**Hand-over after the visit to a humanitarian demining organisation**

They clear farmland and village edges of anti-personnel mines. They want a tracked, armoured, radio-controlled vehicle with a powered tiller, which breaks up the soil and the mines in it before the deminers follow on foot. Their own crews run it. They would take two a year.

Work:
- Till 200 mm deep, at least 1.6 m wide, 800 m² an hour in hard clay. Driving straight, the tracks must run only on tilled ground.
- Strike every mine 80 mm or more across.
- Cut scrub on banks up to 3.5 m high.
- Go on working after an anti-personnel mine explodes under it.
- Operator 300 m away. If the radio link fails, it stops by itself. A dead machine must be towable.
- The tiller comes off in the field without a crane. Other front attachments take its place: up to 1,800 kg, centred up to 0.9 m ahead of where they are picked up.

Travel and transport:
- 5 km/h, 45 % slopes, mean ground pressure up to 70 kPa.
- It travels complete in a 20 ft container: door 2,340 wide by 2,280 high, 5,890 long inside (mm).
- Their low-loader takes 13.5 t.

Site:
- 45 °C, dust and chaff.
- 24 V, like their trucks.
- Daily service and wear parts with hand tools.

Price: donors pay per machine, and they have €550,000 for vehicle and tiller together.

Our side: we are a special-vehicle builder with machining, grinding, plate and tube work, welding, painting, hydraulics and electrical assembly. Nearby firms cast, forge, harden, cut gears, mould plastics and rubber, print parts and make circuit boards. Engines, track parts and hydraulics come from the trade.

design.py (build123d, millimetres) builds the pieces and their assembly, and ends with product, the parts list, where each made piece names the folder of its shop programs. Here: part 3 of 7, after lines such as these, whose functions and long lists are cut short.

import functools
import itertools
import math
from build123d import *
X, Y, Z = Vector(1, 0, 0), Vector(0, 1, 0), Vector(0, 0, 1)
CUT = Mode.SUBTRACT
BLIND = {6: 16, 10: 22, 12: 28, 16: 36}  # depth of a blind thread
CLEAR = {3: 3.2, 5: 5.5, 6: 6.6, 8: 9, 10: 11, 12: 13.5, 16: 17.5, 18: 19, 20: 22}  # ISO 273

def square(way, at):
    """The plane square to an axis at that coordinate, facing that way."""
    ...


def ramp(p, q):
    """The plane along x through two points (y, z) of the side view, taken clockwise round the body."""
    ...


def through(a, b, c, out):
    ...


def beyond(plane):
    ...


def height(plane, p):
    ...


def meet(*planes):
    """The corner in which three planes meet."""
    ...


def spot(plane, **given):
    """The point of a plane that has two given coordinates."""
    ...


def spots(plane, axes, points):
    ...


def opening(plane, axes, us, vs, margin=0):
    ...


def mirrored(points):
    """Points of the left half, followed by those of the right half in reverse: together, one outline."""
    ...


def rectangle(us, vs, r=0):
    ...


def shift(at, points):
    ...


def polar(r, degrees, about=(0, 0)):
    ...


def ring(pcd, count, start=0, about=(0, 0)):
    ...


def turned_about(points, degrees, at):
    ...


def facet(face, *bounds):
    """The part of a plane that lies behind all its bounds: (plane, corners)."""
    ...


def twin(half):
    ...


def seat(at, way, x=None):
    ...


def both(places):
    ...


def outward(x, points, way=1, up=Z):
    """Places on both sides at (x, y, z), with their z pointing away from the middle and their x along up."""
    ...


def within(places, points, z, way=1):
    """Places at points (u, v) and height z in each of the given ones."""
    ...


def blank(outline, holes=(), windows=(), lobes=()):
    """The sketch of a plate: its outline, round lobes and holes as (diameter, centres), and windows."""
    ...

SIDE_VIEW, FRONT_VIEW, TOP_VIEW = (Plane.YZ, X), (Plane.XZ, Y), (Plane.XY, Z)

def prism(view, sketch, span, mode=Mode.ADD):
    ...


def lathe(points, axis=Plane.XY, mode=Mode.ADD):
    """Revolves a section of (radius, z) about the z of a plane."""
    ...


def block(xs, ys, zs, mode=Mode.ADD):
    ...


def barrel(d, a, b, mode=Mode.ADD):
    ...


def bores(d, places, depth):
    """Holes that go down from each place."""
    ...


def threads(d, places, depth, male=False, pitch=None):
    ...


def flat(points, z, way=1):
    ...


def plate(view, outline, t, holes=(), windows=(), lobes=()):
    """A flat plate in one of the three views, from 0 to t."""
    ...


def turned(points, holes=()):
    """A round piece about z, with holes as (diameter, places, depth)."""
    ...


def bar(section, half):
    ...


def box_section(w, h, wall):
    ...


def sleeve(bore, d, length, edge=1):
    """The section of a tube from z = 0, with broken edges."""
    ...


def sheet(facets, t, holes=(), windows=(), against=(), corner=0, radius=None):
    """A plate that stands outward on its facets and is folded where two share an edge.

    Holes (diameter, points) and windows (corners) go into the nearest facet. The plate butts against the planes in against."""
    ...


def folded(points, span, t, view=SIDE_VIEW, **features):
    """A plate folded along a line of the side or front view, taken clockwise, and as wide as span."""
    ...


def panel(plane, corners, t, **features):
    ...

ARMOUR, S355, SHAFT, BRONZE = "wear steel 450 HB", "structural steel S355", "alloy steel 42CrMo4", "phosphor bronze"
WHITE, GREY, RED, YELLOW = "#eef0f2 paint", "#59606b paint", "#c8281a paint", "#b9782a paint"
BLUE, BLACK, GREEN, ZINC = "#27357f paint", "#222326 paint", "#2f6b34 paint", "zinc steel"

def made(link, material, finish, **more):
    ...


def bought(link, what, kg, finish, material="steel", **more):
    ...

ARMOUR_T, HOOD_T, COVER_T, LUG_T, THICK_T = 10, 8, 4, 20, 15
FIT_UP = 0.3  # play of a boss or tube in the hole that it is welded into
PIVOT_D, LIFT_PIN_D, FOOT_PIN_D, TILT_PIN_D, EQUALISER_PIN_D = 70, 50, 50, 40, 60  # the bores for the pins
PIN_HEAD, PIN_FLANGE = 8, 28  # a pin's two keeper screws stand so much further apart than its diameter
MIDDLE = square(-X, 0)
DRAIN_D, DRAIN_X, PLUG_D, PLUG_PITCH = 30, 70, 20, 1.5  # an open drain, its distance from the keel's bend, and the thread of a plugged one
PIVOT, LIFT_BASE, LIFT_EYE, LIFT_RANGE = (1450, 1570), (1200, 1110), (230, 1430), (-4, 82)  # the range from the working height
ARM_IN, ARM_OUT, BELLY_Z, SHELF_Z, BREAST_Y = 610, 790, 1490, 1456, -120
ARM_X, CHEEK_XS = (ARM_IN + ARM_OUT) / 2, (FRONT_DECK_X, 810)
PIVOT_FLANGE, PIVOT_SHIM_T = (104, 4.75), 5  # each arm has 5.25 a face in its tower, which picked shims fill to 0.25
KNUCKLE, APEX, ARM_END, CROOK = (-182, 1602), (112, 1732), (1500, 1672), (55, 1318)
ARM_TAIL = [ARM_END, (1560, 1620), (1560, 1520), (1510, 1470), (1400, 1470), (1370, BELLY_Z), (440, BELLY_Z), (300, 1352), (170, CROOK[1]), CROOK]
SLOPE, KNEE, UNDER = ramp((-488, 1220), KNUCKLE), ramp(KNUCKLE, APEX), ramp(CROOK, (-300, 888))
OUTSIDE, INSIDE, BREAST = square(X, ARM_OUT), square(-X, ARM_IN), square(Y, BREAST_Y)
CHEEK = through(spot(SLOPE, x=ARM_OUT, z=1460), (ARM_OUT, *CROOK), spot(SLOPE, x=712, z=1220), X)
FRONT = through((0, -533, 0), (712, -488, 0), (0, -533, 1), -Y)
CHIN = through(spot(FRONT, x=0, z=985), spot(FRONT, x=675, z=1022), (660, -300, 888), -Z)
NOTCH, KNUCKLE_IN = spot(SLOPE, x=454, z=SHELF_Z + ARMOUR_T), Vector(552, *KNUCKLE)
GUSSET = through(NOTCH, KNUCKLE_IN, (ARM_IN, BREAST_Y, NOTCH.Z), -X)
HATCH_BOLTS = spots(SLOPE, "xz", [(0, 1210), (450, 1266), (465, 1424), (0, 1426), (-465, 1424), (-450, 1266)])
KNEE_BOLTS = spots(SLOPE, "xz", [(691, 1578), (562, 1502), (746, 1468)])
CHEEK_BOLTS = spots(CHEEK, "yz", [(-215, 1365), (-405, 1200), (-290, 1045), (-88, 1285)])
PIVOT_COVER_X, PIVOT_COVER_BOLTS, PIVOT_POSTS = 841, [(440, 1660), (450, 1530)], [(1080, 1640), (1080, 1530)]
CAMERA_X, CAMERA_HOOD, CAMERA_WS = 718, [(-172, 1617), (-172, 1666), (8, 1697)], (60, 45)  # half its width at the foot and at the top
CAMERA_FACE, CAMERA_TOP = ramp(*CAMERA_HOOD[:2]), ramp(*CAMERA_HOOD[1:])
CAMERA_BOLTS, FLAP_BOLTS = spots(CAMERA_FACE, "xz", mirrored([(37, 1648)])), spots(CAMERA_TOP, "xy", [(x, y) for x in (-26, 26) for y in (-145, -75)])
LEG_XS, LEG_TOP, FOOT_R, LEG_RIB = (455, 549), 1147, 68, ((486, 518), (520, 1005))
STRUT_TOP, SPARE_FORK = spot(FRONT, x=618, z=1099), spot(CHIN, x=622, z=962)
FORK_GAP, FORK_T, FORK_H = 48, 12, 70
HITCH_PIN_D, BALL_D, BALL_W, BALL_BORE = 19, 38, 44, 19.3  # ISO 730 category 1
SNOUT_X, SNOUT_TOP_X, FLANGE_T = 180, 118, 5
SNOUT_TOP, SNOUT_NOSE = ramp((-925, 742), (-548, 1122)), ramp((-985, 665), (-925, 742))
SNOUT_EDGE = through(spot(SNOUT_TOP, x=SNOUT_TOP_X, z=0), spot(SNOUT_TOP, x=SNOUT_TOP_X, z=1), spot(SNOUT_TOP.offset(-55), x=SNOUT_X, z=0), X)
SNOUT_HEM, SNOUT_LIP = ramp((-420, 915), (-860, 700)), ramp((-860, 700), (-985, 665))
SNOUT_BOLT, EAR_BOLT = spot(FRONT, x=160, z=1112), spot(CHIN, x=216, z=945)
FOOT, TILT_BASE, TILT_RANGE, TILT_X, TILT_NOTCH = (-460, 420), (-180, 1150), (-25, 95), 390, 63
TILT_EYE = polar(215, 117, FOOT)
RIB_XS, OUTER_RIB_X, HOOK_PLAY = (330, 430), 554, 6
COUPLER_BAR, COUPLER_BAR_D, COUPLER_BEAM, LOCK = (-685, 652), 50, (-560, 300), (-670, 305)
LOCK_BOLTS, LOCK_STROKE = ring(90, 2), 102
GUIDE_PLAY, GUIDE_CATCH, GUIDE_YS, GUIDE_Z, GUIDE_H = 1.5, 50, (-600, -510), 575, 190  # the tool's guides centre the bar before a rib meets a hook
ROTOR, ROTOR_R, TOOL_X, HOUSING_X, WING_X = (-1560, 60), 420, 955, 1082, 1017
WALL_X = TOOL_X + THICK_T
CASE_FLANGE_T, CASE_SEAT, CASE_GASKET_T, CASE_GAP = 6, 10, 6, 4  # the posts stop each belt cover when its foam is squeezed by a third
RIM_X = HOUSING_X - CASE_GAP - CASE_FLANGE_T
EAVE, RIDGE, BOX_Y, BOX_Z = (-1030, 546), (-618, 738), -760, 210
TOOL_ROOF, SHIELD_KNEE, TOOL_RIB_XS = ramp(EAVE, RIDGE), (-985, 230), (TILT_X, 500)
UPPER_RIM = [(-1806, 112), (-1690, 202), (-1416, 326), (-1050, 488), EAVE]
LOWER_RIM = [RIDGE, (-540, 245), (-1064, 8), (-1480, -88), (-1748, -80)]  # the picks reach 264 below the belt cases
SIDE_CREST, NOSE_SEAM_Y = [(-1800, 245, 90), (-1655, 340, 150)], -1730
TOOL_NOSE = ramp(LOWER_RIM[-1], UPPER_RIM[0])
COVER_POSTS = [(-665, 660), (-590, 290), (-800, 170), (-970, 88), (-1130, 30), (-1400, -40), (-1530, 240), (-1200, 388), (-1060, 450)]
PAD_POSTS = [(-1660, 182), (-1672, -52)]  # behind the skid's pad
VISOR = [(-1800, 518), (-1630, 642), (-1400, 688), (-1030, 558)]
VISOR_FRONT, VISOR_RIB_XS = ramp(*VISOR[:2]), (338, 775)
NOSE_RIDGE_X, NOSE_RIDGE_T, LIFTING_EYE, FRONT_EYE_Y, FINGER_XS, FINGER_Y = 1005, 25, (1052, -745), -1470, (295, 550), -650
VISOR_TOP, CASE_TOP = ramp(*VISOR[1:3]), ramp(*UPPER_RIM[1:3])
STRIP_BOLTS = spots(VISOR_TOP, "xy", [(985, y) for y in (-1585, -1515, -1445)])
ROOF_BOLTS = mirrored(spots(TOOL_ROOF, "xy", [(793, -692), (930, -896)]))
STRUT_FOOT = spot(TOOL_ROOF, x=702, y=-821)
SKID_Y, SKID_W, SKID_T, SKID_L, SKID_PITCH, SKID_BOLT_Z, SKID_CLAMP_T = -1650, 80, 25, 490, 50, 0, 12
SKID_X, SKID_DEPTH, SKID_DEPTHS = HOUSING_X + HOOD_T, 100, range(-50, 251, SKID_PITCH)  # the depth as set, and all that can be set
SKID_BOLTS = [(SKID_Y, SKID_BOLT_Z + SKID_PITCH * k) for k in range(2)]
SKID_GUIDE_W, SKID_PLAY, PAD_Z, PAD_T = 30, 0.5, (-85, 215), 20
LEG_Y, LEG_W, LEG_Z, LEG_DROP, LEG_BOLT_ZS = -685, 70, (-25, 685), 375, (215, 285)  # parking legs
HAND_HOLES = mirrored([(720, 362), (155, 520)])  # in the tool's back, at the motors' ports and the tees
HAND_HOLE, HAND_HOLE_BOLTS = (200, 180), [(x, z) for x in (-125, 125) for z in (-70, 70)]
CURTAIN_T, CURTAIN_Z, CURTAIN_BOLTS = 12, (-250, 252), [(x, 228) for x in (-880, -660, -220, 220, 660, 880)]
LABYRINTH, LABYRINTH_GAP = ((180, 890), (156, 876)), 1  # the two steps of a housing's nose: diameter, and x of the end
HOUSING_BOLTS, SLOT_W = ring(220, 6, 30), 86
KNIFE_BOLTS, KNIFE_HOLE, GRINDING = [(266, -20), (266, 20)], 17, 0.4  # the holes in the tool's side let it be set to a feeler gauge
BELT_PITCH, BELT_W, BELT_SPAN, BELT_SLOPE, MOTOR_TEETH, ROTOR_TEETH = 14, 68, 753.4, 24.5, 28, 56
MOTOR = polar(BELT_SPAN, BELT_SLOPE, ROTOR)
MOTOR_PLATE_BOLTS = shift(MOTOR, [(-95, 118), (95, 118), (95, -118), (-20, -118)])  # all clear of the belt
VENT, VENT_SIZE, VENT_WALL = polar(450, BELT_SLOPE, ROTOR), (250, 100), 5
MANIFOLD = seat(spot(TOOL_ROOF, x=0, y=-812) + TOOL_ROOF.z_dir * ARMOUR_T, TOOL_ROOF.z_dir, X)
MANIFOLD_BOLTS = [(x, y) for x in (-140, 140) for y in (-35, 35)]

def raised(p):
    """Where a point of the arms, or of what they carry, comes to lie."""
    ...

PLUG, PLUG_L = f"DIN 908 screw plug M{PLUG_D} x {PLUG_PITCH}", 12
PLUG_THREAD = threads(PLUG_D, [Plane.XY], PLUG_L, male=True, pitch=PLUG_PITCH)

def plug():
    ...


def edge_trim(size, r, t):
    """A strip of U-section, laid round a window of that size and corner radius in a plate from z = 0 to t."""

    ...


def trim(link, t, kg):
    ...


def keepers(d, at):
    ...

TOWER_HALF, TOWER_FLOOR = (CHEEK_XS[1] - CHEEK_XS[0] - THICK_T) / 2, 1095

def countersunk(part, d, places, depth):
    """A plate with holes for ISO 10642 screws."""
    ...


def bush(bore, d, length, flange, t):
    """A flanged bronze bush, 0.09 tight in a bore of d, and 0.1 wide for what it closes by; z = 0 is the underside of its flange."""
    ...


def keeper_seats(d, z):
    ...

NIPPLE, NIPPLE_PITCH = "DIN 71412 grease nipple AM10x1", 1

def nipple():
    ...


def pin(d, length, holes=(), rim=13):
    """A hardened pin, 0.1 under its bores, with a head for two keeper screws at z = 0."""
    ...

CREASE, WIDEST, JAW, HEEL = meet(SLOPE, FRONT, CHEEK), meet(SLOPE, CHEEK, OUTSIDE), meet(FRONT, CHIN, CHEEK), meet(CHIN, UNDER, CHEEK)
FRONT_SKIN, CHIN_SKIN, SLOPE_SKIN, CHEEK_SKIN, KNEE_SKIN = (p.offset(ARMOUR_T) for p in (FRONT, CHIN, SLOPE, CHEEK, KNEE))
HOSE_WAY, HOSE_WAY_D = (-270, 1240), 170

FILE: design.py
PIVOT_BOSS, FOOT_BOSS = (80, 130, ARM_OUT - ARM_IN + 2 * ARMOUR_T), (60, 100, LEG_XS[1] - LEG_XS[0])  # bore, diameter, length
ARM_BORES = (PIVOT_BOSS[1] + FIT_UP, PIVOT), (110 + FIT_UP, LIFT_EYE)


@made("arm", ARMOUR, WHITE)
def make_left_arm_side():
    flank = OUTSIDE, [WIDEST, *(Vector(ARM_OUT, *p) for p in (KNUCKLE, APEX, *ARM_TAIL))]
    cheek = CHEEK, [WIDEST, Vector(ARM_OUT, *CROOK), HEEL, JAW, CREASE]
    holes = [*((d, [(ARM_OUT, *at)]) for d, at in ARM_BORES), (10, CHEEK_BOLTS + [(ARM_OUT, *p) for p in PIVOT_COVER_BOLTS])]
    return sheet([flank, cheek], ARMOUR_T, holes, [spots(CHEEK, "yz", [(-225, 1320), (-365, 1195), (-285, 1090), (-135, 1270)])])


@made("arm", ARMOUR, WHITE)
def make_right_arm_side():
    return mirror(make_left_arm_side(), Plane.YZ)


@made("arm", ARMOUR, WHITE)
def make_inner_arm_side():
    front = [(BREAST_Y, meet(p, BREAST, MIDDLE).Z) for p in (UNDER, KNEE)]
    return plate(SIDE_VIEW, [*front, APEX, *ARM_TAIL], ARMOUR_T, [(d, [at]) for d, at in ARM_BORES])


@made("arm", ARMOUR, WHITE)
def make_left_arm_top():
    edge = lambda p: [Vector(ARM_IN, *p), Vector(ARM_OUT, *p)]
    knee = KNEE, [Vector(ARM_OUT, *KNUCKLE), KNUCKLE_IN, meet(GUSSET, KNEE, INSIDE), *edge(APEX)]
    rest = [(ramp(p, q), edge(p) + edge(q)[::-1]) for p, q in ((APEX, ARM_END), ARM_TAIL[:2])]
    return sheet([knee, *rest], ARMOUR_T, [(44, [spot(KNEE, x=CAMERA_X, y=-114)])])


@made("arm", ARMOUR, WHITE)
def make_right_arm_top():
    return mirror(make_left_arm_top(), Plane.YZ)


@made("arm", ARMOUR, WHITE)
def make_arm_belly():
    return plate(TOP_VIEW, rectangle((ARM_IN - ARM_X, ARM_OUT - ARM_X), (680, 1240)), ARMOUR_T)


def boss_nipple(boss):
    """The seat of the nipple that fills the room between a boss's two bushes."""
    _, d, length = boss
    return seat((d / 2, 0, length / 2), X)


def greased(boss):
    return turned(sleeve(*boss), [(10, [boss_nipple(boss)], boss[1] / 2)])


@bought("arm", NIPPLE, 0.007, ZINC, threads=threads(10, [Plane.XY], 5.5, male=True, pitch=NIPPLE_PITCH))
def make_arm_nipple():
    return nipple()


@made("arm", S355, WHITE)
def make_pivot_boss():
    return greased(PIVOT_BOSS)


@made("arm", BRONZE, "bronze")
def make_pivot_bush():
    return bush(PIVOT_D, PIVOT_BOSS[0], 60, *PIVOT_FLANGE)


@made("hull", S355, ZINC)
def make_pivot_shim():
    """Picked from 2 to 8 thick once the arms hang in their towers"""
    return plate(TOP_VIEW, None, PIVOT_SHIM_T, [(PIVOT_D + 0.5, [(0, 0)])], lobes=[(PIVOT_FLANGE[0], [(0, 0)])])


TOWER_W = CHEEK_XS[1] + THICK_T - CHEEK_XS[0]


@made("hull", SHAFT, "steel")
def make_pivot_pin():
    """Its keeper screws are sunk, so that the pivot cover sweeps 8 clear."""
    return countersunk(pin(PIVOT_D, TOWER_W, rim=16), 10, keeper_seats(PIVOT_D, PIN_HEAD), PIN_HEAD)


@made("hull", SHAFT, "steel")
def make_lift_base_pin():
    return pin(LIFT_PIN_D, TOWER_W)


@made("arm", SHAFT, "steel")
def make_lift_rod_pin():
    return pin(LIFT_PIN_D, ARM_OUT - ARM_IN + 2 * ARMOUR_T)


EYE_BOSS_L = 30


@made("arm", S355, WHITE)
def make_eye_boss():
    return turned(sleeve(LIFT_PIN_D, 110, EYE_BOSS_L), [(10, keeper_seats(LIFT_PIN_D, EYE_BOSS_L), EYE_BOSS_L)])


@made("arm", S355, WHITE)
def make_tilt_rib():
    """Stands on the breast plate beside the diaphragm, and leaves the barrel room below the pin."""
    (y, z), r, foot = TILT_BASE, 50, meet(UNDER, BREAST, MIDDLE).Z
    outline = [(BREAST_Y, foot), (BREAST_Y, 1410), (BREAST_Y - 20, 1410), (y - r, z + 10), (y, z - r)]
    return plate(SIDE_VIEW, outline, LUG_T, [(TILT_PIN_D, [TILT_BASE]), (10, keepers(TILT_PIN_D, TILT_BASE))], lobes=[(2 * r + 4, [TILT_BASE])])


TILT_PIN_L = RIB_XS[1] + LUG_T - RIB_XS[0]


@made("arm", SHAFT, "steel")
def make_tilt_pin():
    return pin(TILT_PIN_D, TILT_PIN_L)


def leg_back(x):
    """The rear edge of a leg, from the chin down to the foot."""
    top = spot(CHIN_SKIN, x=x, y=-335)
    return (top.Y, top.Z), (FOOT[0] + FOOT_R - 2, FOOT[1] - 10)


def leg_side(x):
    top = meet(CHIN_SKIN, FRONT_SKIN, square(X, x))
    front = spot(FRONT_SKIN, x=x + THICK_T, z=0).Y
    outline = [(front, top.Z - (front - top.Y)), *leg_back(x), (FOOT[0], FOOT[1] - 10), (front, FOOT[1] + 20)]
    return plate(SIDE_VIEW, outline, THICK_T, [(FOOT_BOSS[1] + FIT_UP, [FOOT])], lobes=[(2 * FOOT_R, [FOOT])])


@made("arm", S355, WHITE)
def make_inner_leg_side():
    return leg_side(LEG_XS[0])


@made("arm", S355, WHITE)
def make_outer_leg_side():
    return leg_side(LEG_XS[1] - THICK_T)


@made("arm", ARMOUR, WHITE)
def make_leg_strap():
    return panel(FRONT_SKIN, opening(FRONT_SKIN, "xz", LEG_XS, (500, LEG_TOP)), ARMOUR_T, corner=22)


STRAP_SKIN = FRONT_SKIN.offset(ARMOUR_T)


@made("arm", S355, WHITE)
def make_leg_rib():
    return panel(STRAP_SKIN, opening(STRAP_SKIN, "xz", *LEG_RIB), COVER_T, corner=4)


LEG_BACK = ramp(*leg_back(LEG_XS[0])).offset(-ARMOUR_T - 8)


@made("arm", ARMOUR, WHITE)
def make_leg_back():
    """Closes the leg's box right up to the chin."""
    walls = square(-X, LEG_XS[0] + THICK_T), square(X, LEG_XS[1] - THICK_T), square(-Z, 500), beyond(CHIN_SKIN)
    return sheet([facet(LEG_BACK, *walls)], ARMOUR_T, against=walls[-1:])


@made("arm", S355, WHITE)
def make_foot_boss():
    return greased(FOOT_BOSS)


@made("arm", BRONZE, "bronze")
def make_foot_bush():
    return bush(FOOT_PIN_D, FOOT_BOSS[0], 40, 80, 4)


def fork_lug(h):
    return plate(SIDE_VIEW, [(-68, 0), (68, 0), (27, h + 13), (-27, h + 13)], FORK_T, [(HITCH_PIN_D + 0.5, [(0, h)])], lobes=[(60, [(0, h)])])


@made("arm", S355, WHITE)
def make_fork_lug():
    return fork_lug(FORK_H)


@made("arm", S355, WHITE)
def make_spare_fork_lug():
    return fork_lug(36)


def fork(plane, at, pin=X):
    """The middle of a fork's foot on a skin, on both sides, with x along its pin."""
    foot = Vector(at) + plane.z_dir * ARMOUR_T
    return both([seat(foot, plane.z_dir, pin - plane.z_dir * plane.z_dir.dot(pin))])


def fork_lugs(forks, gap=FORK_GAP):
    return [f.location * Pos(x, 0, 0) for f in forks for x in (gap / 2, -gap / 2 - FORK_T)]


def fork_pins(forks, along):
    """Places on the forks' pins, so far out from their middles, with z pointing away from the vehicle's middle."""
    return [seat(f.from_local_coords((along * side, 0, FORK_H)), f.x_dir * side, f.z_dir) for f, side in zip(forks, (1, -1))]


ARM_FORKS, TOOL_FORKS, SPARE_FORKS = fork(FRONT, STRUT_TOP), fork(TOOL_ROOF, STRUT_FOOT, Z.cross(FRONT.z_dir)), fork(CHIN, SPARE_FORK)


@made("arm", ARMOUR, WHITE)
def make_hatch():
    corners = spots(SLOPE, "xz", mirrored([(0, 1186), (470, 1246), (488, 1444)]))
    return panel(SLOPE_SKIN, [p + SLOPE.z_dir * ARMOUR_T for p in corners], COVER_T, holes=[(CLEAR[10], HATCH_BOLTS)], corner=14)


@made("arm", S355, WHITE)
def make_handle():
    return folded([(-70, 0), (-70, 36), (70, 36), (70, 0)], (-12, 12), COVER_T, radius=6)


@made("arm", ARMOUR, WHITE)
def make_knee_cover():
    corners = spots(SLOPE, "xz", [(696, 1600), (532, 1507), (572, 1450), (705, 1424), (776, 1462)])
    return panel(SLOPE_SKIN, [p + SLOPE.z_dir * ARMOUR_T for p in corners], COVER_T, holes=[(CLEAR[10], KNEE_BOLTS)], corner=12)


@made("arm", ARMOUR, WHITE)
def make_cheek_cover():
    corners = spots(CHEEK, "yz", [(-220, 1398), (-432, 1208), (-420, 1090), (-285, 1008), (-48, 1295)])
    return panel(CHEEK_SKIN, [p + CHEEK.z_dir * ARMOUR_T for p in corners], COVER_T, holes=[(CLEAR[10], CHEEK_BOLTS)], corner=15)


@made("arm", ARMOUR, WHITE)
def make_left_pivot_cover():
    """Steps out from the arm over the tower's cheek and the pivot pin."""
    near, far = ARM_OUT + ARMOUR_T, PIVOT_COVER_X
    edge = lambda x, y: [Vector(x, y, BELLY_Z), spot(ramp(APEX, ARM_END).offset(-8), x=x, y=y)]
    start, rise, level = edge(near, 405), edge(near, 490), edge(far, 1000)
    tail = [edge(far, 1490)[1], Vector(far, 1570, 1610), Vector(far, 1570, BELLY_Z)]
    facets = [(square(X, near), start + rise[::-1]), (through(*rise, level[0], X), rise + level[::-1]), (square(X, far), level + tail)]
    return sheet(facets, COVER_T, [(CLEAR[10], [(near, *p) for p in PIVOT_COVER_BOLTS] + [(far, *p) for p in PIVOT_POSTS])])


@made("arm", ARMOUR, WHITE)
def make_right_pivot_cover():
    return mirror(make_left_pivot_cover(), Plane.YZ)


def post(d, length, thread):
    """A length of bar, tapped from its top."""
    return turned([(0, 0), (d / 2, 0), (d / 2, length), (0, length)], [(thread, flat([(0, 0)], length), BLIND[thread])])


@made("arm", S355, WHITE)
def make_pivot_cover_post():
    return post(30, PIVOT_COVER_X - ARM_OUT - ARMOUR_T, 10)


CAMERA_SIDE = through((CAMERA_WS[0], *CAMERA_HOOD[0]), *((CAMERA_WS[1], *p) for p in CAMERA_HOOD[1:]), X)


@made("arm", ARMOUR, WHITE)
def make_camera_hood():
    """The housing for an optional camera, which this machine hasn't: its front is closed, and two small screws blank the bracket's threads."""
    bounds = CAMERA_FACE, CAMERA_TOP, beyond(KNEE_SKIN), *both([CAMERA_SIDE])
    hand_hole = opening(CAMERA_TOP, "xy", (-28, 28), (-132, -88))
    return sheet([facet(p, *bounds) for p in bounds[:2]], COVER_T, [(6, FLAP_BOLTS + CAMERA_BOLTS)], [hand_hole], [beyond(KNEE_SKIN)], radius=8)


@made("arm", ARMOUR, WHITE)
def make_camera_flap():
    skin = CAMERA_TOP.offset(COVER_T)
    return panel(skin, opening(skin, "xy", (-39, 39), (-158, -62)), COVER_T, holes=[(CLEAR[6], FLAP_BOLTS)], corner=5)


@made("arm", ARMOUR, WHITE)
def make_camera_cheek():
    knee = beyond(KNEE_SKIN)
    return sheet([facet(CAMERA_SIDE, CAMERA_FACE, CAMERA_TOP, knee, square(Y, -25))], COVER_T, against=[knee])


@made("arm", ARMOUR, WHITE)
def make_snout_flange():
    """Open below, so that the snout lifts off the hoses."""
    half = FRONT_SKIN, spots(FRONT_SKIN, "xz", [(0, 1094), (134, 1094), (140, 1086), (140, 1000), (200, 1000), (200, 1120), (180, 1146), (0, 1138)])
    return sheet([half, twin(half)], FLANGE_T, [(CLEAR[10], mirrored([SNOUT_BOLT]))])


@made("arm", ARMOUR, WHITE)
def make_snout():
    root, wall = FRONT_SKIN.offset(FLANGE_T), square(X, SNOUT_X)
    top = SNOUT_TOP, mirrored([meet(SNOUT_TOP, root, MIDDLE), meet(SNOUT_TOP, root, SNOUT_EDGE), meet(SNOUT_TOP, SNOUT_NOSE, SNOUT_EDGE)])
    edge = facet(SNOUT_EDGE, SNOUT_TOP, SNOUT_NOSE, SNOUT_LIP, wall, beyond(root))
    front = sorted((p for p in facet(wall, SNOUT_EDGE, SNOUT_NOSE, SNOUT_LIP, SNOUT_HEM, square(Y, -700))[1] if p.Y < -701), key=lambda p: p.Y)
    chin = CHIN_SKIN.offset(1)
    side = wall, [meet(wall, SNOUT_EDGE, root), *front, meet(wall, SNOUT_HEM, chin), meet(wall, chin, root)]
    return sheet([top, edge, side, twin(edge), twin(side)], COVER_T)


@made("arm", ARMOUR, WHITE)
def make_snout_nose():
    return sheet([facet(SNOUT_NOSE, SNOUT_TOP, SNOUT_LIP, *both([SNOUT_EDGE, square(X, SNOUT_X)]))], COVER_T)

@made("arm", ARMOUR, WHITE)
def make_snout_ear():
    x = SNOUT_X + COVER_T
    corners = spots(CHIN_SKIN, "xz", [(x, 975), (x, 915), (x + 54, 920), (x + 54, 945)])
    return panel(CHIN_SKIN, corners, FLANGE_T, holes=[(CLEAR[10], [EAR_BOLT])], against=[square(-X, x)])


# ---------------------------------------------------------------- cylinders and struts


def between(x, base, eye):
    """Places on both sides at a cylinder's base pin, with z toward its rod's pin."""
    return [seat((side * x, *base), (0, eye[0] - base[0], eye[1] - base[1]), X) for side in (1, -1)]


def cross_tube(d, bore, width, z):
    barrel(d, (-width / 2, 0, z), (width / 2, 0, z))
    barrel(bore, (-width / 2, 0, z), (width / 2, 0, z), CUT)


def cylinder_barrel(d, bore, rod, chamber, end, pin_d, width, pads, tapped):
    """A welded barrel with a cross tube at z = 0, and tapped pads for its guard."""
    with BuildPart() as part:
        neck = [(0, pin_d / 2 + 5), (d / 2 - 14, pin_d / 2 + 5), (d / 2 - 14, chamber[0] - 35), (d / 2, chamber[0] - 20)]
        gland = [(d / 2, end - 6), (d / 2 - 6, end), (rod / 2 + 0.1, end), (rod / 2 + 0.1, chamber[1])]
        lathe([*neck, *gland, (bore / 2, chamber[1]), (bore / 2, chamber[0]), (0, chamber[0])])
        cross_tube(pin_d + 34, pin_d, width, 0)
        for pad in pads:
            barrel(26, pad.origin, pad.origin - pad.z_dir * 18)
        barrel(bore, (0, 0, chamber[0]), (0, 0, chamber[1]), CUT)
        bores(8, pads, tapped)
    return part.part


def cylinder_rod(bore, rod, piston, length, pin_d, width):
    with BuildPart() as part:
        lathe(
            [
                (0, piston[0]), (bore / 2 - 0.1, piston[0]), (bore / 2 - 0.1, piston[1]),
                (rod / 2, piston[1]), (rod / 2, length - pin_d / 2 - 2), (0, length - pin_d / 2 - 2),
            ]
        )
        cross_tube(pin_d + 30, pin_d, width, length)
    return part.part


RAISED_EYE = tuple(raised((0, *LIFT_EYE)))[1:]
LIFT_L, TILT_L = math.dist(LIFT_BASE, RAISED_EYE), math.dist(TILT_BASE, TILT_EYE)
LIFT_SEATS, TILT_SEATS = between(ARM_X, LIFT_BASE, RAISED_EYE), between(TILT_X, TILT_BASE, TILT_EYE)
LIFT_GUARD_X, LIFT_GUARD_Y, TILT_GUARD_X, TILT_GUARD_Z = 76, (-80, 72), 53, (270, 545)
LIFT_PADS = [seat((side * LIFT_GUARD_X, 0, z), X * side) for side in (1, -1) for z in (420, 780)]
TILT_PADS = [seat((side * TILT_GUARD_X, -22, z), X * side) for side in (1, -1) for z in (420, 490)]
LIFT_CYLINDER = "hydraulic cylinder 100/56 x 680, 210 bar, with stroke and pressure sensors, and load-holding valve with 24 V float bypass"
TILT_CYLINDER = "hydraulic cylinder 90/40 x 375, 210 bar, with load-holding valve and stroke sensor"  # its stroke ends the tilt


@bought("lift barrel", LIFT_CYLINDER, 38, BLACK, threads=threads(8, LIFT_PADS, 14))
def make_lift_barrel():
    """Its cross tube has 6 a side in the tower, so that it lines up with the arm."""
    return cylinder_barrel(120, 100, 56, (70, 815), 880, LIFT_PIN_D, 2 * TOWER_HALF - 12, LIFT_PADS, 14)


@bought("lift rod", LIFT_CYLINDER, 24, "chrome")
def make_lift_rod():
    return cylinder_rod(100, 56, (LIFT_L - 909, LIFT_L - 849), LIFT_L, LIFT_PIN_D, ARM_OUT - ARM_IN + 2 * ARMOUR_T - 2 * EYE_BOSS_L - 2)


@bought("tilt barrel", TILT_CYLINDER, 15, BLACK, threads=threads(8, TILT_PADS, 10))
def make_tilt_barrel():
    return cylinder_barrel(102, 90, 40, (88, 508), 545, TILT_PIN_D, TILT_PIN_L - 2 * LUG_T - 2, TILT_PADS, 10)


@bought("tilt rod", TILT_CYLINDER, 8, "chrome")
def make_tilt_rod():
    return cylinder_rod(90, 40, (TILT_L - 500.5, TILT_L - 455.5), TILT_L, TILT_PIN_D, TILT_PIN_L - 2 * LUG_T - 2)


@made("lift barrel", ARMOUR, WHITE)
def make_lift_guard():
    (low, high), x = LIFT_GUARD_Y, LIFT_GUARD_X
    floor = square(-Y, low), [Vector(u, low, z) for u, z, _ in rectangle((-x, x), (50, 955))]
    wall = square(X, x), [Vector(x, y, z) for y, z in ((low, 50), (low, 955), (high, 870), (high, 50))]
    return sheet([floor, wall, twin(wall)], COVER_T, [(CLEAR[8], [p.origin for p in LIFT_PADS])])


@made("lift barrel", ARMOUR, WHITE)
def make_lift_guard_lid():
    return plate(FRONT_VIEW, rectangle((-LIFT_GUARD_X, LIFT_GUARD_X), (50, 870)), COVER_T)


@made("tilt barrel", ARMOUR, WHITE)
def make_tilt_guard():
    x = TILT_GUARD_X
    corner = lambda u, y: [Vector(u, y, z) for z in TILT_GUARD_Z]
    wall = square(X, x), corner(x, -36) + corner(x, 40)[::-1]
    roof = through(*corner(x, 40), corner(0, 66)[0], Y), corner(x, 40) + corner(0, 66)[::-1]
    return sheet([roof, twin(roof), wall, twin(wall)], COVER_T, [(CLEAR[8], [p.origin for p in TILT_PADS])])


# Each strut is a screw top link. It is turned to the length between its forks and locked, and then braces the tiller rigidly against the cross-member
STRUT = "screw top link, category 1, M27 x 3 right and left, 440 to 640, with ball ends and lock plate"
STRUT_HEAD, STRUT_FEET = fork_pins(ARM_FORKS, 0)[0], fork_pins(TOOL_FORKS, 0)
STRUT_RUN = STRUT_FEET[0].origin - STRUT_HEAD.origin
STRUT_SEATS = both([seat(STRUT_HEAD.origin, STRUT_RUN, Z.cross(STRUT_RUN))])
STRUT_L, STRUT_THREAD, STRUT_NECK, STRUT_LOCK_T = STRUT_RUN.length, 27, 86, 8
STRUT_SWING = (-6.3, 127.7)  # unpinned, it swings about its foot from the front plate over onto the visor


def strut_ball():
    with BuildPart() as part:
        Sphere(BALL_D / 2)
        Cylinder(12.5, BALL_W)
        Cylinder(BALL_BORE / 2, BALL_W, mode=CUT)
    return part.part


@bought("strut", STRUT, 4.0, ZINC)
def make_left_strut():
    """Two eye bolts in a barrel that is swaged down at its ends. The winged nut is knocked tight against the barrel, so that the length stays set."""
    r = STRUT_THREAD / 2
    half = [(0, 22), (8, 22), (9, 40), (r, 56), (r, STRUT_NECK), (17, STRUT_NECK), (17, STRUT_NECK + 22), (22, STRUT_NECK + 70)]
    with BuildPart() as part:
        lathe([*half, *((u, STRUT_L - z) for u, z in half[::-1])])
        prism(TOP_VIEW, blank([(0, -24), (48, -9, 6), (48, 9, 6), (0, 24)], lobes=[(52, [(0, 0)])]), (STRUT_NECK - STRUT_LOCK_T, STRUT_NECK))
        barrel(10, (0, 19, STRUT_L / 2), (0, 29, STRUT_L / 2))  # grease nipple
        barrel(8, (0, -19, STRUT_L / 2), (0, -110, STRUT_L / 2))  # tommy bar
        for z, seat_d in ((0, BALL_D - 1), (STRUT_L, BALL_D + 0.2)):
            barrel(56, (-9, 0, z), (9, 0, z))
            with Locations((0, 0, z)):
                Sphere(seat_d / 2, rotation=(0, 90, 0), mode=CUT)
        add(STRUT_SEATS[0].location.inverse() * STRUT_HEAD.location * strut_ball())  # the upper ball, as it sits on its pin
    return part.part


@bought("strut", STRUT, 4.0, ZINC)
def make_right_strut():
    return mirror(make_left_strut(), Plane.YZ)


@bought("tool", STRUT, 0.15, "steel")
def make_lower_strut_ball():
    """Its bolt clamps it in the tool's fork, and the strut swings on it."""
    return strut_ball()


HITCH_PIN = f"top link pin {HITCH_PIN_D}, category 1, with chain and linch pin, whose spring ring snaps shut"
FORK_OUT, LINCH_D, LINCH_GAP = FORK_GAP / 2 + FORK_T, 7.5, 7
LINCH_PULL, HITCH_PULL = 62, 95  # until each is free
LINCH_SEATS = [seat(p.origin, p.x_dir, -p.z_dir) for p in fork_pins(ARM_FORKS, -FORK_OUT - LINCH_GAP)]  # at the pins' cross holes
STRUT_BOLT_D, FOOT_GRIP = 18, BALL_W / 2 + FORK_T


@bought("hitch pin", HITCH_PIN, 0.22, ZINC)
def make_hitch_pin():
    r, hole = HITCH_PIN_D / 2, -2 * FORK_OUT - LINCH_GAP
    tip = hole - LINCH_GAP
    section = [(0, tip), (r - 2, tip), (r, tip + 2), (r, 0), (14, 0), (14, 5), (12, 7), (6, 7), (6, 16), (0, 16)]
    return turned(section, [(LINCH_D + 0.3, [seat((r, 0, hole), X)], HITCH_PIN_D)])


@bought("linch pin", HITCH_PIN, 0.03, ZINC)
def make_linch_pin():
    r, out = HITCH_PIN_D / 2, LINCH_GAP + 2.5
    with BuildPart() as part:
        lathe([(0, -28), (2, -28), (LINCH_D / 2, -24), (LINCH_D / 2, r), (0, r)])
        block((-5, out + 3), (-6, 6), (r, r + 10))
        with Locations(seat((out, 0, -4), X, Z * -1)):
            Torus(19, 1.6)
    return part.part


# ---------------------------------------------------------------- coupler

COUPLER_X, BEAM_SIZE, BEAM_WALL = OUTER_RIB_X + LUG_T, 80, 8
BAR_END, BACK_Y = COUPLER_X + 10, BOX_Y + LUG_T


def coupler_rib(outline, holes):
    (y, z), half = COUPLER_BEAM, (BEAM_SIZE + FIT_UP) / 2
    beam = rectangle((y - half, y + half), (z - half, z + half), 2 * BEAM_WALL)
    return plate(SIDE_VIEW, outline, LUG_T, [(COUPLER_BAR_D + FIT_UP, [COUPLER_BAR]), *holes], [beam])


@made("coupler", S355, GREY)
def make_coupler_rib():
    """The tool's back comes to lie on its heel, which brings the lock holes in line. Below the heel, the curtain has room to rise."""
    outline = [
        (-712, 235, 10), (-712, 300), (BACK_Y, 312), (BACK_Y, 380), (-730, 400), (-730, 675, 20), (-680, 696), (-645, 690, 20),
        (-620, 650, 20), (-505, 650, 30), (-500, 540), (-398, 470, 45), (-398, 370, 45), (-500, 235),
    ]
    taps = shift(TILT_EYE, ring(TILT_PIN_D + PIN_FLANGE, 2)) + turned_about(LOCK_BOLTS, 90, LOCK)
    return coupler_rib(outline, [(FOOT_PIN_D, [FOOT]), (TILT_PIN_D, [TILT_EYE, LOCK]), (10, taps)])


@made("coupler", S355, GREY)
def make_outer_coupler_rib():
    outline = [(-730, 330), (-730, 680, 20), (-686, 700), (-645, 700, 25), (-398, 470, 45), (-398, 370, 45), (-500, 235), (-625, 235)]
    return coupler_rib(outline, [(FOOT_PIN_D, [FOOT]), (10, keepers(FOOT_PIN_D, FOOT))])


@made("coupler", S355, GREY)
def make_coupler_bar():
    return bar(blank(None, lobes=[(COUPLER_BAR_D, [(0, 0)])]), BAR_END)


@made("coupler", S355, GREY)
def make_coupler_beam():
    return bar(box_section(BEAM_SIZE, BEAM_SIZE, BEAM_WALL), BAR_END)


@made("coupler", SHAFT, "steel")
def make_foot_pin():
    return pin(FOOT_PIN_D, COUPLER_X - RIB_XS[1])


@made("coupler", SHAFT, "steel", folder="tilt_pin")
def make_coupler_pin():
    return pin(TILT_PIN_D, TILT_PIN_L)


LATCH = f"spring locking bolt {TILT_PIN_D}, flanged, stroke {LOCK_STROKE}, which a quarter turn of its knob holds open"
LATCH_L, LATCH_FLANGE = 160, 10


@bought("coupler", LATCH, 1.9, ZINC)
def make_lock_housing():
    r, floor = TILT_PIN_D / 2, 40 + LOCK_STROKE
    with BuildPart() as part:
        prism(TOP_VIEW, blank(rectangle((-58, 58), (-32, 32), 14), [(TILT_PIN_D, [(0, 0)]), (CLEAR[10], LOCK_BOLTS)]), (0, LATCH_FLANGE))
        lathe([(r, LATCH_FLANGE), (26, LATCH_FLANGE), (26, LATCH_L - 3), (23, LATCH_L), (8.1, LATCH_L), (8.1, floor), (r, floor)])
    return part.part


@bought("lock bolt", LATCH, 1.9, "steel")
def make_lock_bolt():
    """Its spring shoots it through both ribs and the tool's hooks between them."""
    r, knob = TILT_PIN_D / 2 - 0.2, LATCH_L + 25
    stem = [(8, 40), (8, LATCH_L), (14, LATCH_L), (14, knob - 14), (24, knob - 10), (24, knob - 3), (20, knob), (0, knob)]
    return turned([(0, -TILT_PIN_L), (r - 3, -TILT_PIN_L), (r, 6 - TILT_PIN_L), (r, 40), *stem])


# ---------------------------------------------------------------- tool frame

ROOF_SKIN = TOOL_ROOF.offset(ARMOUR_T)
HOUSING_W, RIM_W = HOUSING_X - WALL_X, RIM_X - WALL_X
SLOT_ANGLE = math.degrees(math.atan2(TOOL_NOSE.z_dir.Z, TOOL_NOSE.z_dir.Y))
HOUSING_SEATS = [seat((side * WALL_X, *ROTOR), X * side, TOOL_NOSE.z_dir) for side in (1, -1)]
MOTOR_SEATS, RIB_WAY = outward(WALL_X, [MOTOR]), (MOTOR[0] - 10, MOTOR[1] + 20)


def vent_window(grow=0):
    w, h = (s / 2 - VENT_WALL + grow for s in VENT_SIZE)
    return turned_about(rectangle((-w, w), (-h, h), VENT_WALL + grow), BELT_SLOPE, VENT)


def on_manifold(points):
    return [MANIFOLD.from_local_coords(p[:2]) for p in points]


@made("tool", ARMOUR, GREY)
def make_tool_roof():
    return folded(
        [EAVE, RIDGE], (-RIM_X, RIM_X), ARMOUR_T,
        holes=[(10, on_manifold(MANIFOLD_BOLTS)), (16, ROOF_BOLTS)],
        windows=[on_manifold(rectangle((-122, 122), (-32, 32)))],
    )


@made("tool", ARMOUR, GREY)
def make_primary_shield():
    return folded([(BOX_Y, BOX_Z), SHIELD_KNEE, EAVE], (-TOOL_X, TOOL_X), LUG_T)


@made("tool", ARMOUR, GREY)
def make_tool_back():
    w, h = (s / 2 for s in HAND_HOLE)
    return plate(
        FRONT_VIEW, rectangle((-TOOL_X, TOOL_X), (BOX_Z, spot(TOOL_ROOF, x=0, y=BOX_Y).Z)), LUG_T,
        [(10, CURTAIN_BOLTS + [p for at in HAND_HOLES for p in shift(at, HAND_HOLE_BOLTS)])],
        [rectangle((x - w, x + w), (z - h, z + h), 30) for x, z in HAND_HOLES],
    )


@made("tool", ARMOUR, GREY)
def make_hose_hatch():
    w, h = (s / 2 for s in HAND_HOLE)
    return plate(FRONT_VIEW, rectangle((-w - 42, w + 42), (-h - 15, h + 15), 12), HOOD_T, [(CLEAR[10], HAND_HOLE_BOLTS)])


GUIDE_X = BAR_END + GUIDE_PLAY


@made("tool", S355, GREY)
def make_coupler_guide():
    """Its flare catches the end of the coupler's bar, and stops a coupler that comes further aside."""
    line = [(GUIDE_X + GUIDE_CATCH, GUIDE_YS[1]), (GUIDE_X, GUIDE_YS[0]), (GUIDE_X, BACK_Y)]
    return folded(line, (-GUIDE_H / 2, GUIDE_H / 2), THICK_T, TOP_VIEW)


@made("tool", S355, GREY)
def make_guide_gusset():
    x, y = GUIDE_X + THICK_T, GUIDE_YS[0] - 20
    return plate(TOP_VIEW, [(x, BACK_Y), (x + 120, BACK_Y), (x + 120, BACK_Y + 15), (x + 15, y), (x, y)], ARMOUR_T)


LEG_BOLTS = [(LEG_Y, z) for z in LEG_BOLT_ZS]


@made("tool", S355, GREY)
def make_parking_leg():
    """Let down to its upper holes, it and the lowest setting of the skids stand the tool upright, so that the coupler comes free."""
    holes = [(y, z + drop) for y, z in LEG_BOLTS for drop in (0, LEG_DROP)]
    return plate(SIDE_VIEW, rectangle((LEG_Y - LEG_W / 2, LEG_Y + LEG_W / 2), LEG_Z), LUG_T, [(CLEAR[16], holes)])


@made("tool", S355, GREY)
def make_leg_sole():
    return plate(TOP_VIEW, rectangle((-55, 55), (-40, 40), 15), ARMOUR_T)


@made("tool", ARMOUR, GREY)
def make_tool_rib():
    """Stiffens the box behind each pair of hooks; the motors' hoses pass through it."""
    top, low = spot(TOOL_ROOF, x=0, y=BOX_Y), spot(ramp((BOX_Y, BOX_Z), SHIELD_KNEE), x=0, y=-925)
    shield = spot(ramp(SHIELD_KNEE, EAVE), x=0, z=290)
    return plate(SIDE_VIEW, [(BOX_Y, BOX_Z), (low.Y, low.Z), (shield.Y, shield.Z), EAVE, (BOX_Y, top.Z)], ARMOUR_T, [(HOSE_WAY_D, [RIB_WAY])])


@trim("tool", ARMOUR_T, 0.07)
def make_rib_trim():
    return edge_trim((HOSE_WAY_D, HOSE_WAY_D), HOSE_WAY_D / 2, ARMOUR_T)


SEAT_D = LABYRINTH[0][0] + 0.5


@made("tool", ARMOUR, GREY)
def make_tool_side():
    """The rotor's journal comes in through the slot from the nose, which the nose cap's filler then closes."""
    y, z = MOTOR
    slot = turned_about(rectangle((0, 260), (-SLOT_W / 2, SLOT_W / 2)), SLOT_ANGLE, ROTOR)
    taps = turned_about(HOUSING_BOLTS, SLOT_ANGLE, ROTOR) + MOTOR_PLATE_BOLTS
    holes = [(SEAT_D, [ROTOR]), (12, taps), (16, LEG_BOLTS), (KNIFE_HOLE, shift(ROTOR, KNIFE_BOLTS))]
    outline = [UPPER_RIM[0], *SIDE_CREST, *UPPER_RIM[2:], *LOWER_RIM]
    return plate(SIDE_VIEW, outline, THICK_T, holes, [slot, rectangle((y - 102, y + 102), (z - 96, z + 96), 20), vent_window()])


@made("tool", ARMOUR, GREY)
def make_slot_filler():
    """Fills the side's slot from the bearing housing to the nose, so that the belt case is closed to the soil"""
    w, length = SLOT_W / 2 - FIT_UP, -height(TOOL_NOSE, (0, *ROTOR))
    return plate(SIDE_VIEW, turned_about(rectangle((0, length), (-w, w)), SLOT_ANGLE, ROTOR), THICK_T, [(SEAT_D, [ROTOR])])


RIM_NIPPLE = spot(CASE_TOP, x=14, y=-1455)


@made("tool", ARMOUR, GREY)
def make_upper_rim():
    """Tapped at both edges, so that it suits either side: the inner hole greases the labyrinth, and the lifting eye closes the outer."""
    return folded(UPPER_RIM[:-1], (0, RIM_W), HOOD_T, holes=[(10, [RIM_NIPPLE, RIM_NIPPLE + X * (RIM_W - 2 * RIM_NIPPLE.X)])], against=[TOOL_NOSE])


@bought("tool", NIPPLE, 0.007, ZINC, threads=threads(10, [Plane.XY], 5.5, male=True, pitch=NIPPLE_PITCH))
def make_tool_nipple():
    return nipple()


@made("tool", ARMOUR, GREY)
def make_rim_step():
    return folded(UPPER_RIM[-2:], (0, RIM_X - TOOL_X), HOOD_T, against=[beyond(ramp(*UPPER_RIM[-3:-1]).offset(HOOD_T))])


CASE_FLOOR = ramp(*LOWER_RIM[2:4])
CASE_DRAIN = spot(CASE_FLOOR, x=RIM_W / 2, y=-1435)  # behind the lowest fold, in the lee of the soil


@made("tool", ARMOUR, GREY)
def make_lower_rim():
    return folded(LOWER_RIM, (0, RIM_W), HOOD_T, holes=[(PLUG_D, [CASE_DRAIN])], against=[TOOL_NOSE])


@bought("tool", PLUG, 0.04, ZINC, threads=PLUG_THREAD)
def make_drain_plug():
    return plug()


CASE_LINE = [*UPPER_RIM, *LOWER_RIM]


def case_outline(grow, front):
    """A belt case's side view, so far outside the inner face of its walls, and back from a plane at its nose."""
    walls = [front, *(ramp(p, q).offset(grow) for p, q in zip(CASE_LINE, CASE_LINE[1:])), front]
    return [(p.Y, p.Z, 4) for p in (meet(a, b, MIDDLE) for a, b in zip(walls, walls[1:]))]


CASE_MOUTH = case_outline(-CASE_SEAT, square(-Y, NOSE_SEAM_Y + HOOD_T + CASE_SEAT))


@made("tool", ARMOUR, GREY)
def make_case_flange():
    """Welded all round on the walls' edges, as a closed seat for the cover's gasket; it also backs the nose cheek and its seam."""
    return plate(SIDE_VIEW, case_outline(HOOD_T, TOOL_NOSE), CASE_FLANGE_T, windows=[CASE_MOUTH])


@made("tool", "foam", "black rubber")
def make_case_gasket():
    return plate(SIDE_VIEW, case_outline(HOOD_T - 2, square(-Y, NOSE_SEAM_Y + 2)), CASE_GASKET_T, windows=[CASE_MOUTH])


@made("tool", "foam", "black rubber")
def make_vent_gasket():
    return plate(SIDE_VIEW, vent_window(VENT_WALL + 5), CASE_GASKET_T, windows=[vent_window()])


NOSE_WAY, NOSE_BAR_W, NOSE_BOLTS = Vector(0, *UPPER_RIM[0]) - Vector(0, *LOWER_RIM[-1]), 32, [(-30, 0), (30, 0)]


def nose_ends(grow):
    """The lower and the upper corner of a belt case's nose, so much further apart."""
    return [Vector(0, *p) + NOSE_WAY.normalized() * way * grow for p, way in ((LOWER_RIM[-1], -1), (UPPER_RIM[0], 1))]


NOSE_BAR_SEATS = [seat(p + X * side * (WALL_X + RIM_W / 2), TOOL_NOSE.z_dir, X) for side in (1, -1) for p in nose_ends(-NOSE_BAR_W / 2)]


@made("tool", S355, GREY)
def make_nose_bar():
    """Along the end of each rim: the nose cap seats on these, on the flange and on the tool's side."""
    return plate(TOP_VIEW, rectangle((-RIM_W / 2, RIM_W / 2), (-NOSE_BAR_W / 2, NOSE_BAR_W / 2)), THICK_T, [(12, NOSE_BOLTS)])


@made("tool", ARMOUR, GREY)
def make_nose_cap():
    bolts = [p.origin for p in within(NOSE_BAR_SEATS[:2], NOSE_BOLTS, 0)]
    return folded([(p.Y, p.Z) for p in nose_ends(HOOD_T)], (TOOL_X, HOUSING_X), ARMOUR_T, holes=[(CLEAR[12], bolts)], corner=4)


@made("tool", ARMOUR, GREY)
def make_nose_cheek():
    rims = ramp(*UPPER_RIM[:2]).offset(HOOD_T), ramp(*LOWER_RIM[-2:]).offset(HOOD_T)
    corners = facet(square(X, 0), TOOL_NOSE.offset(HOOD_T / 2), *rims, square(Y, NOSE_SEAM_Y - 1))[1]
    return plate(SIDE_VIEW, [(p.Y, p.Z) for p in corners], HOOD_T)


@made("tool", ARMOUR, GREY)
def make_nose_ridge():
    lower, upper = (ramp(*UPPER_RIM[k : k + 2]).offset(HOOD_T) for k in (0, 1))
    foot = [spot(lower, x=0, y=-1780), meet(lower, upper, MIDDLE), spot(upper, x=0, y=-1440)]
    crest = [spot(upper.offset(38), x=0, y=-1510), meet(lower.offset(38), upper.offset(38), MIDDLE), spot(lower.offset(38), x=0, y=-1765)]
    return plate(SIDE_VIEW, [(p.Y, p.Z) for p in foot + crest], NOSE_RIDGE_T)


@made("tool", S355, GREY)
def make_vent_liner():
    return bar(box_section(*VENT_SIZE, VENT_WALL), (HOUSING_W - CASE_GAP) / 2)


@made("tool", S355, GREY)
def make_cover_post():
    return post(35, HOUSING_W, 12)


@made("tool", ARMOUR, GREY)
def make_belt_cover():
    outline = case_outline(HOOD_T, square(-Y, NOSE_SEAM_Y))
    return plate(SIDE_VIEW, outline, HOOD_T, [(CLEAR[12], COVER_POSTS + PAD_POSTS)], [vent_window()])


@made("tool", ARMOUR, GREY)
def make_tool_hook():
    """Hangs on the coupler's bar; its lower eye takes the lock bolt, and is long enough for the scatter of two weldments."""
    (y, z), r = COUPLER_BAR, COUPLER_BAR_D / 2
    roof = [(v, spot(TOOL_ROOF, x=0, y=v).Z) for v in (y + r + 30, BACK_Y)]
    throat = [(y - r - 0.5, 420), (y - r - 0.5, z + r, r), (y + r + 0.5, z + r, r), (y + r + 0.5, z - 10), (y + r + 30, z - 16)]
    w, h = TILT_PIN_D / 2 + 0.5, TILT_PIN_D / 2 + 2
    eye = rectangle((LOCK[0] - w, LOCK[0] + w), (LOCK[1] - h, LOCK[1] + h), TILT_PIN_D / 2)
    return plate(SIDE_VIEW, [(BACK_Y, 260), (LOCK[0] + 45, 260, 40), (LOCK[0] + 45, 350, 40), *throat, *roof], LUG_T, windows=[eye])


@made("tool", S355, GREY, folder="fork_lug")
def make_tool_fork_lug():
    return fork_lug(FORK_H)


@made("tool", S355, GREY)
def make_lifting_eye():
    return plate(SIDE_VIEW, [(-45, 0), (45, 0), (22, 40), (-22, 40)], THICK_T, [(42, [(0, 58)])], lobes=[(78, [(0, 58)])])


@made("tool", S355, GREY)
def make_coupling_finger():
    """Marks the hooks for the operator who picks up the tool."""
    return plate(SIDE_VIEW, [(-30, 0), (20, 0), (20, 30, 8), (0, 30)], LUG_T)


def visor_line(lift):
    """The visor's four corners in the side view, so far out from its inner face."""
    planes = [ramp(p, q).offset(lift) for p, q in zip(VISOR, VISOR[1:])]
    ends = Vector(0, *VISOR[0]) + planes[0].z_dir * lift, Vector(0, *VISOR[-1]) + planes[-1].z_dir * lift
    return [(p.Y, p.Z) for p in (ends[0], *(meet(a, b, MIDDLE) for a, b in zip(planes, planes[1:])), ends[1])]


VISOR_SLOPE, VISOR_LIP, RAIL_W = math.dist(*VISOR[:2]), 62, 44
PANEL_SEAT = seat(Vector(0, *VISOR[0]) + VISOR_FRONT.z_dir * HOOD_T, VISOR_FRONT.z_dir, X)
PANEL_BAYS = [(-VISOR_RIB_XS[0], VISOR_RIB_XS[0]), VISOR_RIB_XS, (VISOR_RIB_XS[1], WING_X + HOOD_T / 2)]


def panel_bolts(bay):
    span = bay[1] - bay[0] - 60
    count = round(span / 200)
    return [(span * (k / count - 0.5), v) for k in range(count + 1) for v in (RAIL_W / 2, VISOR_SLOPE - VISOR_LIP + 20)]


def panel_seats(bay):
    return [seat(PANEL_SEAT.origin + X * x, PANEL_SEAT.z_dir, X) for x in sorted({sum(bay) / 2, -sum(bay) / 2}, reverse=True)]


PANEL_SCREWS = [p for bay in PANEL_BAYS for p in within(panel_seats(bay), panel_bolts(bay), COVER_T)]


def up_visor(v):
    p = VISOR_FRONT.from_local_coords((0, v))
    return p.Y, p.Z


@made("tool", ARMOUR, GREY)
def make_visor():
    taps = [p.offset(-HOOD_T - COVER_T).origin for p in PANEL_SCREWS[1::2]] + mirrored(STRIP_BOLTS)
    heel = meet(ramp(*VISOR[2:]), ROOF_SKIN, MIDDLE)
    line = [up_visor(VISOR_SLOPE - VISOR_LIP), *VISOR[1:-1], (heel.Y, heel.Z)]
    return folded(line, (-WING_X, WING_X), HOOD_T, holes=[(8, taps)], against=[beyond(ROOF_SKIN)])


@made("tool", ARMOUR, GREY)
def make_visor_strip():
    """A wear strip on each end of the visor, against branches."""
    skin, (x, y, _) = VISOR_TOP.offset(HOOD_T), STRIP_BOLTS[1]
    return panel(skin, opening(skin, "xy", (x - 20, x + 20), (y - 95, y + 92)), COVER_T, holes=[(CLEAR[8], STRIP_BOLTS)], corner=8)


@made("tool", ARMOUR, GREY)
def make_visor_rail():
    return folded([VISOR[0], up_visor(RAIL_W)], (-WING_X, WING_X), HOOD_T, holes=[(8, [p.origin for p in PANEL_SCREWS[::2]])])


@made("tool", ARMOUR, GREY)
def make_visor_rib():
    foot, crest = visor_line(HOOD_T), visor_line(HOOD_T + 24)
    tail = spot(ramp(*VISOR[2:]).offset(HOOD_T), x=0, y=-1150)
    return plate(
        SIDE_VIEW,
        [*foot[:3], (tail.Y, tail.Z), (tail.Y, tail.Z + 10), (crest[2][0], crest[2][1] + 8), crest[1], visor_line(HOOD_T + 12)[0]],
        ARMOUR_T,
    )


@made("tool", ARMOUR, GREY)
def make_wing():
    rims = [ramp(*UPPER_RIM[k : k + 2]).offset(HOOD_T) for k in (2, 3)]
    heel = meet(ramp(*VISOR[2:]).offset(HOOD_T), ROOF_SKIN, MIDDLE)
    foot = [heel, meet(rims[1], ROOF_SKIN, MIDDLE), meet(*rims, MIDDLE), spot(rims[0], x=0, y=-1405)]
    return plate(SIDE_VIEW, [*visor_line(HOOD_T)[:-1], *((p.Y, p.Z) for p in foot)], HOOD_T)


def shield_panel(bay):
    """A perforated bay of the secondary shield, which lets the blast through and is cheap to replace."""
    half = (bay[1] - bay[0]) / 2 - 7
    count = int((half - 25) // 38)
    holes = [(38 * k + 19 * (row % 2), 54 + 21 * row) for row in range(5) for k in range(-count, count + 1 - row % 2)]
    return plate(TOP_VIEW, rectangle((-half, half), (0, VISOR_SLOPE - 14), 8), COVER_T, [(18, holes), (CLEAR[8], panel_bolts(bay))])


@made("tool", ARMOUR, GREY)
def make_middle_shield_panel():
    return shield_panel(PANEL_BAYS[0])


@made("tool", ARMOUR, GREY)
def make_shield_panel():
    return shield_panel(PANEL_BAYS[1])


@made("tool", ARMOUR, GREY)
def make_end_shield_panel():
    return shield_panel(PANEL_BAYS[2])


PAD_HALF = SKID_W / 2 + SKID_PLAY + SKID_GUIDE_W
PAD_SINKS = [seat((x, *p), way) for x, way in ((PAD_T, X), (0, -X)) for p in PAD_POSTS]


def gabled(half, zs):
    """The outline of a plate of the skid's bracket, with its upper corners cut off."""
    corners = mirrored([(half, zs[0], 10), (half, zs[1] - 45, 10), (half - 45, zs[1], 10)])
    return [(SKID_Y + y, z, r) for y, z, r in corners]


def skid_pad_blank():
    return plate(SIDE_VIEW, gabled(PAD_HALF + 5, PAD_Z), PAD_T, [(20, SKID_BOLTS)])


@made("tool", S355, GREY)
def make_skid_pad():
    """Sunk on both faces, so that it suits either side; its screws go through the cover into two posts."""
    return countersunk(skid_pad_blank(), 12, PAD_SINKS, PAD_T)


@made("tool", S355, GREY)
def make_skid_guide():
    """One before and one behind the skid take its moment off the screws; they are thinner than it, so that the clamp squeezes."""
    return plate(SIDE_VIEW, rectangle((-SKID_GUIDE_W / 2, SKID_GUIDE_W / 2), (25, PAD_Z[1] - 50)), LUG_T)


@made("tool", ARMOUR, GREY)
def make_skid():
    """Its row of holes sets the depth in steps of 50, from 50 above the ground to 250 in it; the arms then float."""
    front, rear, sole = SKID_Y - SKID_W / 2, SKID_Y + SKID_W / 2, ROTOR[1] - ROTOR_R + SKID_DEPTH
    bend, throat, tail = 150, 62, 280
    y, inner = front + bend, bend - SKID_W
    tip = [polar(r, 325, (y, sole + tail)) for r in (tail, tail - 26)]
    with BuildPart() as part:
        with BuildSketch(Plane.YZ):
            with BuildLine():
                top = [(rear, sole + SKID_L - 20), (rear - 20, sole + SKID_L), (front + 20, sole + SKID_L), (front, sole + SKID_L - 20)]
                Polyline((rear, sole + throat + inner), *top, (front, sole + bend))
                TangentArc((front, sole + bend), (y, sole), tangent=(0, -1))
                TangentArc((y, sole), tip[0], tangent=(1, 0))
                Line(*tip)
                TangentArc((y, sole + throat), tip[1], tangent=(1, 0))
                TangentArc((rear, sole + throat + inner), (y, sole + throat), tangent=(0, -1))
            make_face()
            with Locations(*{(SKID_Y, z + SKID_DEPTH - depth) for _, z in SKID_BOLTS for depth in SKID_DEPTHS}):
                Circle(CLEAR[20] / 2, mode=CUT)
        extrude(amount=SKID_T, dir=X)
    return part.part


@made("tool", S355, GREY)
def make_skid_clamp():
    """Closes the bracket to a socket, which takes the shank."""
    return plate(SIDE_VIEW, gabled(PAD_HALF, PAD_Z), SKID_CLAMP_T, [(CLEAR[20], SKID_BOLTS)])


@made("tool", "rubber NR", "#3a3a3c rubber")
def make_curtain():
    """Hangs behind the rotor and trails on the tilled soil."""
    return plate(FRONT_VIEW, rectangle((-930, 930), CURTAIN_Z), CURTAIN_T, [(CLEAR[10], CURTAIN_BOLTS)])


@made("tool", S355, GREY)
def make_curtain_strip():
    return plate(FRONT_VIEW, rectangle((-930, 930), (206, 250)), 6, [(CLEAR[10], CURTAIN_BOLTS)])
